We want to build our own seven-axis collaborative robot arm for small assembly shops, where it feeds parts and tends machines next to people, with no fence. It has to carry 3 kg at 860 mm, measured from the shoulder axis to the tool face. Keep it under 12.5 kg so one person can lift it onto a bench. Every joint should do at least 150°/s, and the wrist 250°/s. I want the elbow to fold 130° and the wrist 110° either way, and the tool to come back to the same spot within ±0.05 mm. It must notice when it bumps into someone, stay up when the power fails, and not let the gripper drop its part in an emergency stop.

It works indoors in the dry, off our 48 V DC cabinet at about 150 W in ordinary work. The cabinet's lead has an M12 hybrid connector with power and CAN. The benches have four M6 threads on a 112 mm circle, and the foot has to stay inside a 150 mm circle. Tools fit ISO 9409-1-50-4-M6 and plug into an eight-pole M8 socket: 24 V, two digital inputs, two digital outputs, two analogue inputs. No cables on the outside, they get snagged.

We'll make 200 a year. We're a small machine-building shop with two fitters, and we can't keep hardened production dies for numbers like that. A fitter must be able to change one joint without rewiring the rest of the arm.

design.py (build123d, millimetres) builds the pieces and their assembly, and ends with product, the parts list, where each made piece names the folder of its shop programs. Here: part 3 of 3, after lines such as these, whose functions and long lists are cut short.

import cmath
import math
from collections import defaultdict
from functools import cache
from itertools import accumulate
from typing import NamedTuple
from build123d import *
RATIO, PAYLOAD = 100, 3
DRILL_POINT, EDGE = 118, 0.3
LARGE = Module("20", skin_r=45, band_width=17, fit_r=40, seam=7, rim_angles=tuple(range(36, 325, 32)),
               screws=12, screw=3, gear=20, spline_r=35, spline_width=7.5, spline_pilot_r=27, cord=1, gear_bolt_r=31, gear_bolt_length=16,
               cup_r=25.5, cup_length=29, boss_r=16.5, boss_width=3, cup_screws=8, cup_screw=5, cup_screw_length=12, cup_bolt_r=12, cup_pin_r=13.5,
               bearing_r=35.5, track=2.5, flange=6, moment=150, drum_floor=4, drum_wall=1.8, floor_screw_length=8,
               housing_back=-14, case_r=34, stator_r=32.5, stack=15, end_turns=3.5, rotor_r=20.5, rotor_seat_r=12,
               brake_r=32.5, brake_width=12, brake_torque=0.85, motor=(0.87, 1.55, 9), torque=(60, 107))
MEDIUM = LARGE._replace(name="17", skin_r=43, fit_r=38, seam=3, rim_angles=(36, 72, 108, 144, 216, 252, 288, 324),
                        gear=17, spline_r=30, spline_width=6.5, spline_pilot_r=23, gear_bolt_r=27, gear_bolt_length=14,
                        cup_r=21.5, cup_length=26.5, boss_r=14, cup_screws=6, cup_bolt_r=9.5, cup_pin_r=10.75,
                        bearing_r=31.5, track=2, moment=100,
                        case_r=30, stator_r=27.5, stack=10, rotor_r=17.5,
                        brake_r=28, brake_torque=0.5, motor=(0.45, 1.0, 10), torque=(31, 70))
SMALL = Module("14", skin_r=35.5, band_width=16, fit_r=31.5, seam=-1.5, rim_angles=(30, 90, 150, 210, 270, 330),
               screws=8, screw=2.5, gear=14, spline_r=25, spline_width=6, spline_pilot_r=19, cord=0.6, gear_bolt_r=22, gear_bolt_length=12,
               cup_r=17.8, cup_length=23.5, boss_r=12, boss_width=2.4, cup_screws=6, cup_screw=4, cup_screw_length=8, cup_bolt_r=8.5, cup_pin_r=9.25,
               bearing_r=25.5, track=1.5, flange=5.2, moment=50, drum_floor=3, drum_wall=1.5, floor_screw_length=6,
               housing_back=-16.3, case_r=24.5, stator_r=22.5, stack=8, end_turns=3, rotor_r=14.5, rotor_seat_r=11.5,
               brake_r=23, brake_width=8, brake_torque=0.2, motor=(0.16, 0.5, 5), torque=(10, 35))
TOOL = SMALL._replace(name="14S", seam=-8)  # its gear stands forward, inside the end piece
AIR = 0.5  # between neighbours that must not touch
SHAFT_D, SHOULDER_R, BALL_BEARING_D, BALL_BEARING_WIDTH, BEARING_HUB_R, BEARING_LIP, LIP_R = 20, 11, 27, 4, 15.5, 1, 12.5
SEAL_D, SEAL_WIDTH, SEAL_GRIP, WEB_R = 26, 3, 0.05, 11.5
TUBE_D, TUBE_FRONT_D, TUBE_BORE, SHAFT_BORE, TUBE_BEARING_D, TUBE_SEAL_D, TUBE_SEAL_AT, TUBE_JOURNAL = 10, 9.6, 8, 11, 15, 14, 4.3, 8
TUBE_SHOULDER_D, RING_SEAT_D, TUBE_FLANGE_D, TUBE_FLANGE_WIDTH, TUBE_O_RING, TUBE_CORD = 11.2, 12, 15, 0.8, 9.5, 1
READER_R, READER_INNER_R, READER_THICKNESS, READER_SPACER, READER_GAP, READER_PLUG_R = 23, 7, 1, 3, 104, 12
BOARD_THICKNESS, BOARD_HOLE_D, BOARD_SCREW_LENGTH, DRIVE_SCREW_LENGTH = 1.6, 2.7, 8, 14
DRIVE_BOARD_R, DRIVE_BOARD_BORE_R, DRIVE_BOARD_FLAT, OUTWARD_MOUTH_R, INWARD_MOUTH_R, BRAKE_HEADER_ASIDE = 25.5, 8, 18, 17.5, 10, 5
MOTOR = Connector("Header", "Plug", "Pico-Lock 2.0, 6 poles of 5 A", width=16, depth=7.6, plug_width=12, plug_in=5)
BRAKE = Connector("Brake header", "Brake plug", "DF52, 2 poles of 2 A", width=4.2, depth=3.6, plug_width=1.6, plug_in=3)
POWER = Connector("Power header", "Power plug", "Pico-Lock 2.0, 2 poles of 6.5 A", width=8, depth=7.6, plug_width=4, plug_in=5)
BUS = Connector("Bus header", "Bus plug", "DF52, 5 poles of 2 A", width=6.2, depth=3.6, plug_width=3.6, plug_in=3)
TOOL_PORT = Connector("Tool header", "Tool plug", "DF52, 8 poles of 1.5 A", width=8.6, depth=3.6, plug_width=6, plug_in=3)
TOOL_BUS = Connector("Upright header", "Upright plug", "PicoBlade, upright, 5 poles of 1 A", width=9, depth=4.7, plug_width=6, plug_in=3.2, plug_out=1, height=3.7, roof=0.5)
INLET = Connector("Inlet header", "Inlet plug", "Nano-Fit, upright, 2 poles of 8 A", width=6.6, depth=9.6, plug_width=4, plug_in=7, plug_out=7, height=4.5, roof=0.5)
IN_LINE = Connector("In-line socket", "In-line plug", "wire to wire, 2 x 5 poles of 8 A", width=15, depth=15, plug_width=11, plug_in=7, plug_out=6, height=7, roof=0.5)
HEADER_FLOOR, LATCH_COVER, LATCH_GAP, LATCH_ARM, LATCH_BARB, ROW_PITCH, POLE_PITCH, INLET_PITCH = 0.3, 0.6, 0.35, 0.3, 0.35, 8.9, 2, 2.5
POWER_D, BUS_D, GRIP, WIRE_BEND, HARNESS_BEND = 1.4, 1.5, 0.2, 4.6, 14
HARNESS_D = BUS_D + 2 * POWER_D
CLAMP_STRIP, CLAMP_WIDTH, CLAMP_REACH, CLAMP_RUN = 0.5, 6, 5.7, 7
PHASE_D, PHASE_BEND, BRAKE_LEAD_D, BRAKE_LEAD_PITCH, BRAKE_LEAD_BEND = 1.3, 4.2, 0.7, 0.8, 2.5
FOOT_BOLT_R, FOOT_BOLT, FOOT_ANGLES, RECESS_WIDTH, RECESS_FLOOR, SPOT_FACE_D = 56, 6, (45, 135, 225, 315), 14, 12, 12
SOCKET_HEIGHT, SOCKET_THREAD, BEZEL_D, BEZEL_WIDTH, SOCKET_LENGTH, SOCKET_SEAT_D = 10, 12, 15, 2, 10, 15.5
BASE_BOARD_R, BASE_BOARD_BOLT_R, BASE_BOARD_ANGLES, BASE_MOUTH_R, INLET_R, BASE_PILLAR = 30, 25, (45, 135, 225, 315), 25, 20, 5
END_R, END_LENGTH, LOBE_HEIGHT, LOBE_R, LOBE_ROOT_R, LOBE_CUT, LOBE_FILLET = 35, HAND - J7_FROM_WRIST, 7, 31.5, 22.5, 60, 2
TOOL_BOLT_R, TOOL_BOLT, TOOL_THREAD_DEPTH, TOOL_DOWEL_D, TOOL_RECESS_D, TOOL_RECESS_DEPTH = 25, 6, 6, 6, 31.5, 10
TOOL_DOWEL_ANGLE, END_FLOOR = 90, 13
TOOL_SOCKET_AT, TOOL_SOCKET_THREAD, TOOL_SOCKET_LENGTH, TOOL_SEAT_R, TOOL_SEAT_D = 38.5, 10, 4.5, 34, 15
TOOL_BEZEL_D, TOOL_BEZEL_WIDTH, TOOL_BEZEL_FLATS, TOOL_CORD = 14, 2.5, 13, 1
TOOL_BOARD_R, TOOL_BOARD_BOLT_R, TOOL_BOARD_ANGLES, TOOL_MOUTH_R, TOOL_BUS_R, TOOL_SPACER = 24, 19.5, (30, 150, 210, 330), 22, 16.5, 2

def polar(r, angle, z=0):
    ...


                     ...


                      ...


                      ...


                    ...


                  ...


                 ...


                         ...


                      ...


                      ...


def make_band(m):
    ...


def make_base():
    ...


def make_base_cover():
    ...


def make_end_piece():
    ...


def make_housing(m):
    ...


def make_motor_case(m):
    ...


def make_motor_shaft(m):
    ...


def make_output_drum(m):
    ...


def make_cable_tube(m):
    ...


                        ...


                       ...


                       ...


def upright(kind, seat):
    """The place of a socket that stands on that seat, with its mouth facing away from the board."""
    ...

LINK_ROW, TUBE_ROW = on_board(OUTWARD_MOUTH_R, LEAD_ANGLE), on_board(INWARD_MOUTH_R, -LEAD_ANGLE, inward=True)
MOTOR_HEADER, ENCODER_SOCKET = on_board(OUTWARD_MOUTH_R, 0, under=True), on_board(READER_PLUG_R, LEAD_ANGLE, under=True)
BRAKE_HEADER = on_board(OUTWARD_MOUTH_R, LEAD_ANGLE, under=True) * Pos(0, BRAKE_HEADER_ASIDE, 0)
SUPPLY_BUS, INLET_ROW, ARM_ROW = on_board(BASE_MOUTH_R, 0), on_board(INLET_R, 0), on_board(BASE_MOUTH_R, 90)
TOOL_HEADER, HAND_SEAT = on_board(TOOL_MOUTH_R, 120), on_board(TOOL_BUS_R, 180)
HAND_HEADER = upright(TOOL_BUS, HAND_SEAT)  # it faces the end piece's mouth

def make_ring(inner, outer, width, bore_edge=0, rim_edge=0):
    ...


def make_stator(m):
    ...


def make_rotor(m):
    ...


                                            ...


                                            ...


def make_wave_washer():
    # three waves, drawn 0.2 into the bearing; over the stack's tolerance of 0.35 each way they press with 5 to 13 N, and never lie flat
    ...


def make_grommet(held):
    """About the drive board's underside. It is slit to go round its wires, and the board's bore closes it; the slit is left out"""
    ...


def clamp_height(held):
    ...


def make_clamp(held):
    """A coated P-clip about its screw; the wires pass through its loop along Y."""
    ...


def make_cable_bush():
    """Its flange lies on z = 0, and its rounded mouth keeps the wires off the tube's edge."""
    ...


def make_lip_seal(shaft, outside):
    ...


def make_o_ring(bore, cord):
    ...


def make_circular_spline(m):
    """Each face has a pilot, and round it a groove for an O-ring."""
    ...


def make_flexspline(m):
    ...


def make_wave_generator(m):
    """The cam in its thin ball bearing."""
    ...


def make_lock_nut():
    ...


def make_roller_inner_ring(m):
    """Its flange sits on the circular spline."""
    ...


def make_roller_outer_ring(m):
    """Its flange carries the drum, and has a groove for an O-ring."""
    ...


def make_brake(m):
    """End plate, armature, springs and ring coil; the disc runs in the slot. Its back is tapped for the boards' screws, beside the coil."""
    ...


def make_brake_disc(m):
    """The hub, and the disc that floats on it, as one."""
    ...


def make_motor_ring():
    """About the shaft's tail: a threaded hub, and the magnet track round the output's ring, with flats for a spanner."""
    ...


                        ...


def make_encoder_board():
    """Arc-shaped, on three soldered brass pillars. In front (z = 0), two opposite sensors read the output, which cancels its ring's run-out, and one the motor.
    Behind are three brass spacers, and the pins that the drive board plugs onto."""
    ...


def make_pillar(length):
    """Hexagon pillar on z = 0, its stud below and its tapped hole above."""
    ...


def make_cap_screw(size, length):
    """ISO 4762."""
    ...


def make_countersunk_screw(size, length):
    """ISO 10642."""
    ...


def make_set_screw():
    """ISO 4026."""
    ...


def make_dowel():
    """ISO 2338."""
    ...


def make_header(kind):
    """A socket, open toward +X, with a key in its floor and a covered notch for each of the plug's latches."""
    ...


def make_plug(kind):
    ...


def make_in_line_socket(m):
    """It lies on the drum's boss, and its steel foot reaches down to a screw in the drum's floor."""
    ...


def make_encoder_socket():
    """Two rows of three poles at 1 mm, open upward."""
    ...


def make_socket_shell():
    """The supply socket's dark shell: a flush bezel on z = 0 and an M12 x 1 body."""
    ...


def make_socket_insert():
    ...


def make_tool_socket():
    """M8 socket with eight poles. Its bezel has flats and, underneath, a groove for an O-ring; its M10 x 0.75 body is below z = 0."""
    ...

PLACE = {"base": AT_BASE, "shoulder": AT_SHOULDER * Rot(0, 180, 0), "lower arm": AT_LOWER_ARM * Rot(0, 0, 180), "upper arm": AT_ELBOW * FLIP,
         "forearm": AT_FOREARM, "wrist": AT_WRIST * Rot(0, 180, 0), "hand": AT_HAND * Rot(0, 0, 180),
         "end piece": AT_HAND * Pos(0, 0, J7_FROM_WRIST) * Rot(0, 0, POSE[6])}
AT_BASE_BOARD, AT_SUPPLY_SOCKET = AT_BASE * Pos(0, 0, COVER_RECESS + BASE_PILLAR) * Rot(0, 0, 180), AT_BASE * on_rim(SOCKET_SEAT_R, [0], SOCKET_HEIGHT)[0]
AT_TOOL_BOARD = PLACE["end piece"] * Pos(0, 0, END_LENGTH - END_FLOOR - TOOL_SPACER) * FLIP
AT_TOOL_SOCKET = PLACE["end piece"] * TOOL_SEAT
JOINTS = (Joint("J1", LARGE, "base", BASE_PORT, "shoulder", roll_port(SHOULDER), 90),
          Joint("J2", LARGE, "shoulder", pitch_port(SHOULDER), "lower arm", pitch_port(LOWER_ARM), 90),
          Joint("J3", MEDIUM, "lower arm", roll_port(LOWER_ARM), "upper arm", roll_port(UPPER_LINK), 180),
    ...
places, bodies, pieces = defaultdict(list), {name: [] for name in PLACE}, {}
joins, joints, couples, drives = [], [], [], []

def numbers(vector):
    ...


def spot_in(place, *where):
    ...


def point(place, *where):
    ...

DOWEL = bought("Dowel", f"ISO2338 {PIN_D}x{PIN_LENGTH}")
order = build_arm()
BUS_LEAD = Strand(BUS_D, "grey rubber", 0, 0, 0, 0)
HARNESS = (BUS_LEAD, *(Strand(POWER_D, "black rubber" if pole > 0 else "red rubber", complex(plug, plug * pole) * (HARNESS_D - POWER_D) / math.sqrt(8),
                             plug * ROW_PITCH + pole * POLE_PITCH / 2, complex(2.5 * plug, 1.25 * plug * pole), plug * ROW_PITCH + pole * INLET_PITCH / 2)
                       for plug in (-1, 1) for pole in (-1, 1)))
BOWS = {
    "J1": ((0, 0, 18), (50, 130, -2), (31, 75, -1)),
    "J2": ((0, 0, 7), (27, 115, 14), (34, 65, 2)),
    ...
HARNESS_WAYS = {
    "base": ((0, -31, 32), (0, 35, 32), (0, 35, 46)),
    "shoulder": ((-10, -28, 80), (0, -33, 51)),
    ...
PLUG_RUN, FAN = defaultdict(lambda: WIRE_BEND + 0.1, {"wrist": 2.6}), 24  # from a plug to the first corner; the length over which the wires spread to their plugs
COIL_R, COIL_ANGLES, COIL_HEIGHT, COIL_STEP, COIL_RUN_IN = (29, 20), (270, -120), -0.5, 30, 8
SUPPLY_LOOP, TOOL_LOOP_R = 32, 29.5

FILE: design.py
def bent(corners, radius):
    """Points and directions along a line whose corners are rounded to that radius, or as widely as their legs allow."""
    legs = [b - a for a, b in zip(corners, corners[1:])]
    ways = [leg.normalized() for leg in legs]
    angles = [0, *(math.radians(one.get_angle(two)) for one, two in zip(ways, ways[1:])), 0]
    allowed = [leg.length / max(math.tan(a / 2) + math.tan(b / 2), 1e-9) for leg, a, b in zip(legs, angles, angles[1:])]
    line = [(corners[0], ways[0])]
    for k, (corner, angle) in enumerate(zip(corners[1:], angles[1:])):
        r, one, two = min(radius, *allowed[k:k + 2]), ways[k], ways[min(k + 1, len(ways) - 1)]
        last, start = line[-1][0], corner - one * r * math.tan(angle / 2)
        steps = math.ceil(((start - last).length - 0.05) / 9)
        line += [(last + (start - last) * (n / steps), one) for n in range(1, steps + 1)]
        toward, steps = two - one * one.dot(two), math.ceil((angle - 0.01) / 0.55)
        for a in (angle * n / steps for n in range(1, steps + 1)):
            line.append((start + (one * math.sin(a) + toward.normalized() * (1 - math.cos(a))) * r, one * math.cos(a) + toward.normalized() * math.sin(a)))
    return line


class End(NamedTuple):
    """How a bundle ends: the direction across it, where a wire lies there, and how far from the end the wires start to gather and have gathered."""
    across: Vector
    lie: callable
    spread: float = 0
    gathered: float = 1


def laid(corners, wire, first, last):
    """One wire of a bundle that runs through the corners; between its ends the bundle rolls from the one's lie to the other's."""
    line = bent(corners, HARNESS_BEND)
    run, sides = [0, *accumulate((b[0] - a[0]).length for a, b in zip(line, line[1:]))], [first.across]
    for (_, one), (_, two) in zip(line, line[1:]):
        sides.append(sides[-1] - (one + two) * (sides[-1].dot(two) / (1 + one.dot(two))))
    roll = math.atan2(last.across.dot(line[-1][1].cross(sides[-1])), last.across.dot(sides[-1]))

    def eased(s, start, end):
        t = min(max((s - start) / (end - start), 0), 1)
        return t * t * (3 - 2 * t)

    def aside(s):
        fans = sum((end.lie(wire) - wire.bundle) * (1 - eased(far, end.spread, end.gathered)) for end, far in ((first, s), (last, run[-1] - s)))
        return (wire.bundle + fans) * cmath.exp(1j * roll * eased(s, first.gathered, run[-1] - last.gathered))

    across = lambda z, along, side: side * z.real + along.cross(side) * z.imag
    return [(spot + across(aside(s), along, side), (along + across((aside(s + 0.05) - aside(s - 0.05)) * 10, along, side)).normalized())
            for (spot, along), side, s in zip(line, sides, run)]


def cable(d, finish, *legs):
    """Each leg is a body and the points and directions on it; from one leg to the next the cable twists."""
    return {"d": d, "finish": finish, "through": [[body, numbers(spot), numbers(along)] for body, line in legs for spot, along in line]}


def from_plug(kind, header, aside, *corners):
    """Out of a plug, and through corners (out from the plug's back, up from its wires), so far aside of its middle."""
    return [spot_in(header, kind.plug_out + out, aside, kind.wire_height + up) for out, up in ((0, 0), *corners)]


def at_row(header, body):
    """The first two corners of a bundle at a row of plugs, and its end there."""
    return from_plug(BUS, header, 0, (PLUG_RUN[body], 0)), End(header.y_axis.direction, lambda wire: wire.row, PLUG_RUN[body], PLUG_RUN[body] + FAN)


def at_in_line(j, back):
    """The same behind the socket on a drum, or behind its plug."""
    x, out = (-IN_LINE.depth, -1) if back else (IN_LINE.plug_out, 1)
    return [spot_in(j.in_line, x + out * far, 0, IN_LINE.wire_height) for far in (0, 8)], End(j.in_line.y_axis.direction, lambda wire: wire.in_line, 0, 10)

def through_joint(j, wire):
    """A wire from its plug into the grommet, as a leg on the housed body; and the bundle's corners on the driven one, from inside the tube to past the clamp."""
    m, header = j.m, j.board * TUBE_ROW
    x, y = INWARD_MOUTH_R + wire.bundle.imag, wire.bundle.real
    plan = [(BUS.plug_out, wire.row), (BUS.plug_out + WIRE_BEND / 2 + 0.2, wire.row), (x, y)]
    corners = [*(spot_in(header, *spot, BUS.wire_height) for spot in plan), spot_in(header, x, y, -2 * WIRE_BEND)]
    bow = [polar(r, j.clamp_angle + angle, m.drum_face + z) for r, angle, z in ((0, 0, -HARNESS_BEND), *BOWS[j.name])]
    clamp = [spot_in(Rot(0, 0, j.clamp_angle), m.gear_bolt_r - CLAMP_REACH, along, m.floor_top + clamp_height(j.held))
             for along in (CLAMP_RUN, CLAMP_WIDTH / 2, -CLAMP_WIDTH / 2, -CLAMP_RUN)]
    return (j.housed, bent(corners, WIRE_BEND)), [spot_in(j.moving, *corner) for corner in bow + clamp], End(header.y_axis.direction, lambda wire: wire.bundle)


def harness_wire(body, near, far, wire):
    """From the board before a body, through the joint that drives it if that lies between, to the next joint's board."""
    if near and near.driven == body:
        inner, start, first = through_joint(near, wire)
    else:
        inner, (start, first) = (body, []), at_row(near.board * LINK_ROW if near else AT_BASE_BOARD * ARM_ROW, body)
    finish, last = at_row(far.board * LINK_ROW, body)
    corners = start + [spot_in(PLACE[body], *corner) for corner in HARNESS_WAYS[body]] + finish[::-1]
    return cable(wire.d, wire.finish, inner, (body, laid(corners, wire, first, last)))


def drum_wire(j, wire):
    """From the board of J3 or J4 to the socket on its drum."""
    (inner, start, first), (finish, last) = through_joint(j, wire), at_in_line(j, True)
    return cable(wire.d, wire.finish, inner, (j.driven, laid(start + finish[::-1], wire, first, last)))


def upper_arm_wire(wire):
    (start, first), (finish, last) = (at_in_line(j, False) for j in JOINTS[2:4])
    corners = start + [spot_in(PLACE["upper arm"], *corner) for corner in HARNESS_WAYS["upper arm"]] + finish[::-1]
    return cable(wire.d, wire.finish, ("upper arm", laid(corners, wire, first, last)))


def end_piece_lead(j):
    """Out between two screws of the drum, inward round the coil, and up into the tool board."""
    inner, start, _ = through_joint(j, BUS_LEAD)
    turns = (COIL_ANGLES[0] - COIL_ANGLES[1]) // COIL_STEP
    coil = [spot_in(j.moving, *polar(COIL_R[0] + (COIL_R[1] - COIL_R[0]) * k / turns, COIL_ANGLES[0] - k * COIL_STEP, j.m.drum_face + COIL_HEIGHT)) for k in range(turns + 1)]
    plug, turn = from_plug(TOOL_BUS, AT_TOOL_BOARD * HAND_HEADER, 0, (WIRE_BEND + 0.1, 0))
    run_in = turn - (AT_TOOL_BOARD * HAND_HEADER).y_axis.direction * COIL_RUN_IN
    return cable(BUS_D, BUS_LEAD.finish, inner, (j.driven, bent([*start, *coil, run_in, turn, plug], COIL_R[0])))


def module_leads(j):
    """Each phase is wound two in hand, so six leads come out of the case's notch and pass outside the brake; the brake's pair goes round the reading board."""
    m, motor, brake = j.m, j.board * MOTOR_HEADER, j.board * BRAKE_HEADER
    out, up = lambda r: r - OUTWARD_MOUTH_R - MOTOR.plug_out, lambda z: z - m.board_front - MOTOR.wire_height
    past = out(m.brake_r + PHASE_D / 2 + EDGE)
    phase = (past, 0), (past, up(m.case_back + 1.5)), (out(m.channel_r - 2), up(m.case_floor + AIR))
    past = out(READER_R + BRAKE_LEAD_D)
    pair = (past, 0), (past, up(m.reader_front + 1.5)), (out(m.brake_r - 5), up(m.brake_back))
    return [*(cable(PHASE_D, f"{colour} rubber", (j.housed, bent(from_plug(MOTOR, motor, (k - 2.5) * POLE_PITCH, *phase), PHASE_BEND)))
              for k, colour in enumerate(("yellow", "yellow", "green", "green", "blue", "blue"))),
            *(cable(BRAKE_LEAD_D, "white rubber", (j.housed, bent(from_plug(BRAKE, brake, k * BRAKE_LEAD_PITCH, *pair), BRAKE_LEAD_BEND))) for k in (-0.5, 0.5))]


def supply_wire(wire):
    """It loops over the base board, so that it can be plugged in with the cover off."""
    header = AT_BASE_BOARD * SUPPLY_BUS
    if wire is BUS_LEAD:
        (start, first), rise = at_row(header, "base"), BUS.plug_out + PLUG_RUN["base"]
    else:
        start, rise = from_plug(INLET, AT_BASE_BOARD * upright(INLET, INLET_ROW), 0), INLET_R - BASE_MOUTH_R
        first = End(header.y_axis.direction, lambda wire: wire.inlet, HARNESS_BEND, HARNESS_BEND + FAN)
    back, (x, _, z) = -BASE_MOUTH_R - BASE_BOARD_R - 3, spot_in(header.inverse() * AT_SUPPLY_SOCKET, 0, 0, -SOCKET_LENGTH)
    corners = [spot_in(header, a, 0, b) for a, b in ((rise, SUPPLY_LOOP), (back, SUPPLY_LOOP), (back, z), (x, z))]
    return cable(wire.d, wire.finish, ("base", laid(start + corners, wire, first, End(first.across, lambda wire: wire.bundle))))


def tool_lead():
    """It goes in through the socket's hole with its plug on, and is long enough to be plugged in at the end piece's mouth."""
    loop = [spot_in(PLACE["end piece"], *polar(TOOL_LOOP_R, TOOL_DOWEL_ANGLE + a, TOOL_SOCKET_AT + rise)) for a, rise in ((120, 4), (90, 3), (60, 2), (30, 0))]
    socket = [spot_in(AT_TOOL_SOCKET, 0, 0, -TOOL_SOCKET_LENGTH - inside) for inside in (WIRE_BEND + 0.5, 0)]
    return cable(BUS_D, BUS_LEAD.finish, ("end piece", bent(from_plug(TOOL_PORT, AT_TOOL_BOARD * TOOL_HEADER, 0, (6.3, 0)) + loop + socket, WIRE_BEND)))


cables = [*(supply_wire(wire) for wire in HARNESS),
          *(harness_wire(body, near, far, wire) for body, near, far in zip(PLACE, (None, *JOINTS), JOINTS) if body != "upper arm" for wire in HARNESS),
          *(drum_wire(j, wire) for j in JOINTS[2:4] for wire in HARNESS), *(upper_arm_wire(wire) for wire in HARNESS),
          end_piece_lead(JOINTS[-1]), tool_lead(),
          *(lead for j in JOINTS for lead in module_leads(j))]


def copies(name, piece):
    return [place * piece for place in places[name]]


if __name__ == "__main__":
    assembly = Compound(children=[
        *copies("Base", make_base()),  # Base
        *copies("Shoulder", make_shoulder()),  # Shoulder
        *copies("Lower arm", make_lower_arm()),  # Lower arm
        *copies("Upper arm", make_upper_arm()),  # Upper arm
        *copies("Forearm", make_forearm()),  # Forearm
        *copies("Wrist", make_wrist()),  # Wrist
        *copies("Hand", make_hand()),  # Hand
        *copies("End piece", make_end_piece()),  # End piece
        *copies("Band 71", make_band(SMALL)),  # Band 71
        *copies("Band 86", make_band(MEDIUM)),  # Band 86
        *copies("Band 90", make_band(LARGE)),  # Band 90
        *copies("Base board", make_base_board()),  # Base board
        *copies("Base cover", make_base_cover()),  # Base cover
        *copies("Cable tube 14", make_cable_tube(SMALL)),  # Cable tube 14
        *copies("Cable tube 17", make_cable_tube(MEDIUM)),  # Cable tube 17
        *copies("Cable tube 20", make_cable_tube(LARGE)),  # Cable tube 20
        *copies("Drive board", make_drive_board()),  # Drive board
        *copies("Elbow cap", make_elbow_cap()),  # Elbow cap
        *copies("Housing 14", make_housing(SMALL)),  # Housing 14
        *copies("Housing 14S", make_housing(TOOL)),  # Housing 14S
        *copies("Housing 17", make_housing(MEDIUM)),  # Housing 17
        *copies("Housing 20", make_housing(LARGE)),  # Housing 20
        *copies("Motor case 14", make_motor_case(SMALL)),  # Motor case 14
        *copies("Motor case 17", make_motor_case(MEDIUM)),  # Motor case 17
        *copies("Motor case 20", make_motor_case(LARGE)),  # Motor case 20
        *copies("Motor shaft 14", make_motor_shaft(SMALL)),  # Motor shaft 14
        *copies("Motor shaft 17", make_motor_shaft(MEDIUM)),  # Motor shaft 17
        *copies("Motor shaft 20", make_motor_shaft(LARGE)),  # Motor shaft 20
        *copies("Output drum 14", make_output_drum(SMALL)),  # Output drum 14
        *copies("Output drum 14S", make_output_drum(TOOL)),  # Output drum 14S
        *copies("Output drum 17", make_output_drum(MEDIUM)),  # Output drum 17
        *copies("Output drum 20", make_output_drum(LARGE)),  # Output drum 20
        *copies("Shoulder cap", make_shoulder_cap()),  # Shoulder cap
        *copies("Tool board", make_tool_board()),  # Tool board
        *copies("Wrist cap", make_wrist_cap()),  # Wrist cap
        *copies("Bearing 6700 inner ring", make_bearing_inner_ring(TUBE_D, TUBE_BEARING_D)),  # Bearing 6700 inner ring
        *copies("Bearing 6700 outer ring", make_bearing_outer_ring(TUBE_D, TUBE_BEARING_D)),  # Bearing 6700 outer ring
        *copies("Bearing 6704 inner ring", make_bearing_inner_ring(SHAFT_D, BALL_BEARING_D)),  # Bearing 6704 inner ring
        *copies("Bearing 6704 outer ring", make_bearing_outer_ring(SHAFT_D, BALL_BEARING_D)),  # Bearing 6704 outer ring
        *copies("Brake 14", make_brake(SMALL)),  # Brake 14
        *copies("Brake 17", make_brake(MEDIUM)),  # Brake 17
        *copies("Brake 20", make_brake(LARGE)),  # Brake 20
        *copies("Brake disc 14", make_brake_disc(SMALL)),  # Brake disc 14
        *copies("Brake disc 17", make_brake_disc(MEDIUM)),  # Brake disc 17
        *copies("Brake disc 20", make_brake_disc(LARGE)),  # Brake disc 20
        *copies("Cable bush", make_cable_bush()),  # Cable bush
        *copies("Cable clamp", make_clamp(HARNESS_D)),  # Cable clamp
        *copies("Lead clamp", make_clamp(BUS_D)),  # Lead clamp
        *copies("Circular spline 14", make_circular_spline(SMALL)),  # Circular spline 14
        *copies("Circular spline 17", make_circular_spline(MEDIUM)),  # Circular spline 17
        *copies("Circular spline 20", make_circular_spline(LARGE)),  # Circular spline 20
        *copies("Dowel", make_dowel()),  # Dowel
        *copies("Encoder board", make_encoder_board()),  # Encoder board
        *copies("Encoder socket", make_encoder_socket()),  # Encoder socket
        *copies("Flexspline 14", make_flexspline(SMALL)),  # Flexspline 14
        *copies("Flexspline 17", make_flexspline(MEDIUM)),  # Flexspline 17
        *copies("Flexspline 20", make_flexspline(LARGE)),  # Flexspline 20
        *copies("Harness grommet", make_grommet(HARNESS_D)),  # Harness grommet
        *copies("Lead grommet", make_grommet(BUS_D)),  # Lead grommet
        *copies("Header", make_header(MOTOR)),  # Header
        *copies("Plug", make_plug(MOTOR)),  # Plug
        *copies("Brake header", make_header(BRAKE)),  # Brake header
        *copies("Brake plug", make_plug(BRAKE)),  # Brake plug
        *copies("Power header", make_header(POWER)),  # Power header
        *copies("Power plug", make_plug(POWER)),  # Power plug
        *copies("Bus header", make_header(BUS)),  # Bus header
        *copies("Bus plug", make_plug(BUS)),  # Bus plug
        *copies("Tool header", make_header(TOOL_PORT)),  # Tool header
        *copies("Tool plug", make_plug(TOOL_PORT)),  # Tool plug
        *copies("Upright header", make_header(TOOL_BUS)),  # Upright header
        *copies("Upright plug", make_plug(TOOL_BUS)),  # Upright plug
        *copies("Inlet header", make_header(INLET)),  # Inlet header
        *copies("Inlet plug", make_plug(INLET)),  # Inlet plug
        *copies("In-line socket", make_in_line_socket(MEDIUM)),  # In-line socket
        *copies("In-line plug", make_plug(IN_LINE)),  # In-line plug
        *copies("Lip seal 10", make_lip_seal(TUBE_D, TUBE_SEAL_D)),  # Lip seal 10
        *copies("Lip seal 20", make_lip_seal(SHAFT_D, SEAL_D)),  # Lip seal 20
        *copies("Lock nut", make_lock_nut()),  # Lock nut
        *copies("Motor encoder ring", make_motor_ring()),  # Motor encoder ring
        *copies("O-ring 9.5", make_o_ring(TUBE_O_RING, TUBE_CORD)),  # O-ring 9.5
        *copies("O-ring 10", make_o_ring(TOOL_SOCKET_THREAD, TOOL_CORD)),  # O-ring 10
        *copies("O-ring 38", make_o_ring(2 * SMALL.spline_pilot_r, SMALL.cord)),  # O-ring 38
        *copies("O-ring 46", make_o_ring(2 * MEDIUM.spline_pilot_r, MEDIUM.cord)),  # O-ring 46
        *copies("O-ring 54", make_o_ring(2 * LARGE.spline_pilot_r, LARGE.cord)),  # O-ring 54
        *copies("Output encoder ring", make_output_ring()),  # Output encoder ring
        *copies("Pillar 5", make_pillar(5)),  # Pillar 5
        *copies("Roller inner ring 14", make_roller_inner_ring(SMALL)),  # Roller inner ring 14
        *copies("Roller inner ring 17", make_roller_inner_ring(MEDIUM)),  # Roller inner ring 17
        *copies("Roller inner ring 20", make_roller_inner_ring(LARGE)),  # Roller inner ring 20
        *copies("Roller outer ring 14", make_roller_outer_ring(SMALL)),  # Roller outer ring 14
        *copies("Roller outer ring 17", make_roller_outer_ring(MEDIUM)),  # Roller outer ring 17
        *copies("Roller outer ring 20", make_roller_outer_ring(LARGE)),  # Roller outer ring 20
        *copies("Rotor 14", make_rotor(SMALL)),  # Rotor 14
        *copies("Rotor 17", make_rotor(MEDIUM)),  # Rotor 17
        *copies("Rotor 20", make_rotor(LARGE)),  # Rotor 20
        *copies("Spacer", make_ring(BOARD_HOLE_D / 2, 2.5, TOOL_SPACER)),  # Spacer
        *copies("Stator 14", make_stator(SMALL)),  # Stator 14
        *copies("Stator 17", make_stator(MEDIUM)),  # Stator 17
        *copies("Stator 20", make_stator(LARGE)),  # Stator 20
        *copies("Supply socket", make_socket_shell()),  # Supply socket
        *copies("Supply socket insert", make_socket_insert()),  # Supply socket insert
        *copies("Tool socket", make_tool_socket()),  # Tool socket
        *copies("Wave generator 14", make_wave_generator(SMALL)),  # Wave generator 14
        *copies("Wave generator 17", make_wave_generator(MEDIUM)),  # Wave generator 17
        *copies("Wave generator 20", make_wave_generator(LARGE)),  # Wave generator 20
        *copies("Wave washer", make_wave_washer()),  # Wave washer
        *copies("Cap screw M2.5x5", make_cap_screw(2.5, 5)),  # Cap screw M2.5x5
        *copies("Cap screw M2.5x6", make_cap_screw(2.5, 6)),  # Cap screw M2.5x6
        *copies("Cap screw M2.5x8", make_cap_screw(2.5, 8)),  # Cap screw M2.5x8
        *copies("Cap screw M2.5x10", make_cap_screw(2.5, 10)),  # Cap screw M2.5x10
        *copies("Cap screw M2.5x12", make_cap_screw(2.5, 12)),  # Cap screw M2.5x12
        *copies("Cap screw M2.5x14", make_cap_screw(2.5, 14)),  # Cap screw M2.5x14
        *copies("Cap screw M3x8", make_cap_screw(3, 8)),  # Cap screw M3x8
        *copies("Cap screw M3x14", make_cap_screw(3, 14)),  # Cap screw M3x14
        *copies("Cap screw M3x16", make_cap_screw(3, 16)),  # Cap screw M3x16
        *copies("Cap screw M4x8", make_cap_screw(4, 8)),  # Cap screw M4x8
        *copies("Cap screw M5x12", make_cap_screw(5, 12)),  # Cap screw M5x12
        *copies("Countersunk screw M2.5x8", make_countersunk_screw(2.5, 8)),  # Countersunk screw M2.5x8
        *copies("Countersunk screw M3x8", make_countersunk_screw(3, 8)),  # Countersunk screw M3x8
        *copies("Set screw M2.5x6", make_set_screw()),  # Set screw M2.5x6
    ])

    product = {
        "name": "Seven-axis collaborative robot arm, 3 kg, 860 mm",
        "yearly": 200,
        "pieces": pieces,
        "bodies": bodies,
        "joins": joins,
        "joints": joints,
        "couples": couples,
        "drives": drives,
        "tools": [{"on": "End piece-1", "at": point(PLACE["end piece"], 0, 0, END_LENGTH), "payload_kg": PAYLOAD}],
        "order": order,
        # Rails, from the cabinet through the supply socket and the base board, and on from drive board to drive board
        #   motor, 48 V, 12 A (2 A in ordinary work): fuse F1 > two red and two black wires, 6.5 A each. The controller shares 570 W among the axes.
        #     The cabinet's braking shunt holds this rail under 53 V; all that hangs on it bears 90 V or more, above the 87 V of the surge diode.
        #   auxiliary, 48 V, 1.3 A, always on: fuse F2 > the grey bus lead, beside the CAN pair. It feeds the brakes and these converters:
        #     12 V, 0.15 A: U8 of each drive board, for its gate drivers.   3.3 V, 0.3 A: U9, for controller, encoders and bus.
        #     24 V, 0.5 A: U2 of the tool board, for the tool socket. A stop leaves it on, so that a gripper keeps its load.
        # The stop button has two channels, and each alone takes the torque away; the drives read both back, so a fault in one shows at the next stop.
        #   one opens the cabinet's two contactors in the motor rail.
        #   the other opens the stop line (48 V, 8 mA, in the bus lead): Q7 drops each brake at once, and the 12 V rail dies away after it.
        #   To free a person, the cabinet's release button feeds the stop line alone: a brake opens without motor power, and the shorted windings damp the joint.
        # In each of the seven joints
        #   motor, 10 A rms at most, 44 V at full speed: bridge Q1 to Q6 (100 V, 50 A), the motor plug > two yellow, two green and two blue leads, one to a pole.
        #   brake, 48 V 0.1 A: Q7 and Q8 in series, both with 11 V or more on their gates > the brake plug and its white pair.
        #   motor and output encoders: SPI of U1 > the encoder socket. U11 keeps the count of whole turns while the power is off and the brake holds.
        #   current sensors: shunts R1 and R2.   Bridge temperature: thermistor R18.
        "cables": cables,
        "show": [{"move": {"J1": -50, "J2": 45, "J3": 0, "J4": 15, "J5": -25, "J6": -2, "J7": 0}, "seconds": 1.4},
                 {"move": {"J1": -50, "J2": 68, "J3": 0, "J4": 8, "J5": -25, "J6": -18, "J7": 90}, "seconds": 0.8},
                 {"move": {"J1": 30, "J2": 30, "J3": 70, "J4": -45, "J5": -90, "J6": 15, "J7": -90}, "seconds": 1.2},
                 {"move": {"J1": 130, "J2": 68, "J3": 0, "J4": 8, "J5": -25, "J6": -18, "J7": -280}, "seconds": 1.6},
                 {"move": {"J1": 0, "J2": 0, "J3": 0, "J4": 0, "J5": 0, "J6": 0, "J7": 0}, "seconds": 1.6}],
        "stands": False,
        "mounted": ["Base-1"],
        # ISO 9409-1-50-4-M6: the tool's pilot, its recess and its dowel hole
        "tolerances": {"End piece": {"features": [
            {"at": numbers(polar(LOBE_R, TOOL_DOWEL_ANGLE, END_LENGTH - LOBE_HEIGHT / 2)), "size": "h8"},
            {"at": [0, 0, END_LENGTH - TOOL_RECESS_DEPTH / 2], "d": TOOL_RECESS_D, "size": "H7"},
            {"at": numbers(polar(TOOL_BOLT_R, TOOL_DOWEL_ANGLE, END_LENGTH - TOOL_THREAD_DEPTH / 2)), "d": TOOL_DOWEL_D, "size": "H7"}]}},
        "spec": {"grams": 11000, "volts": 48, "watts": 150, "mates": [["End piece-1", f"PCD {2 * TOOL_BOLT_R}"], ["Base-1", f"PCD {2 * FOOT_BOLT_R}"]]},
    }
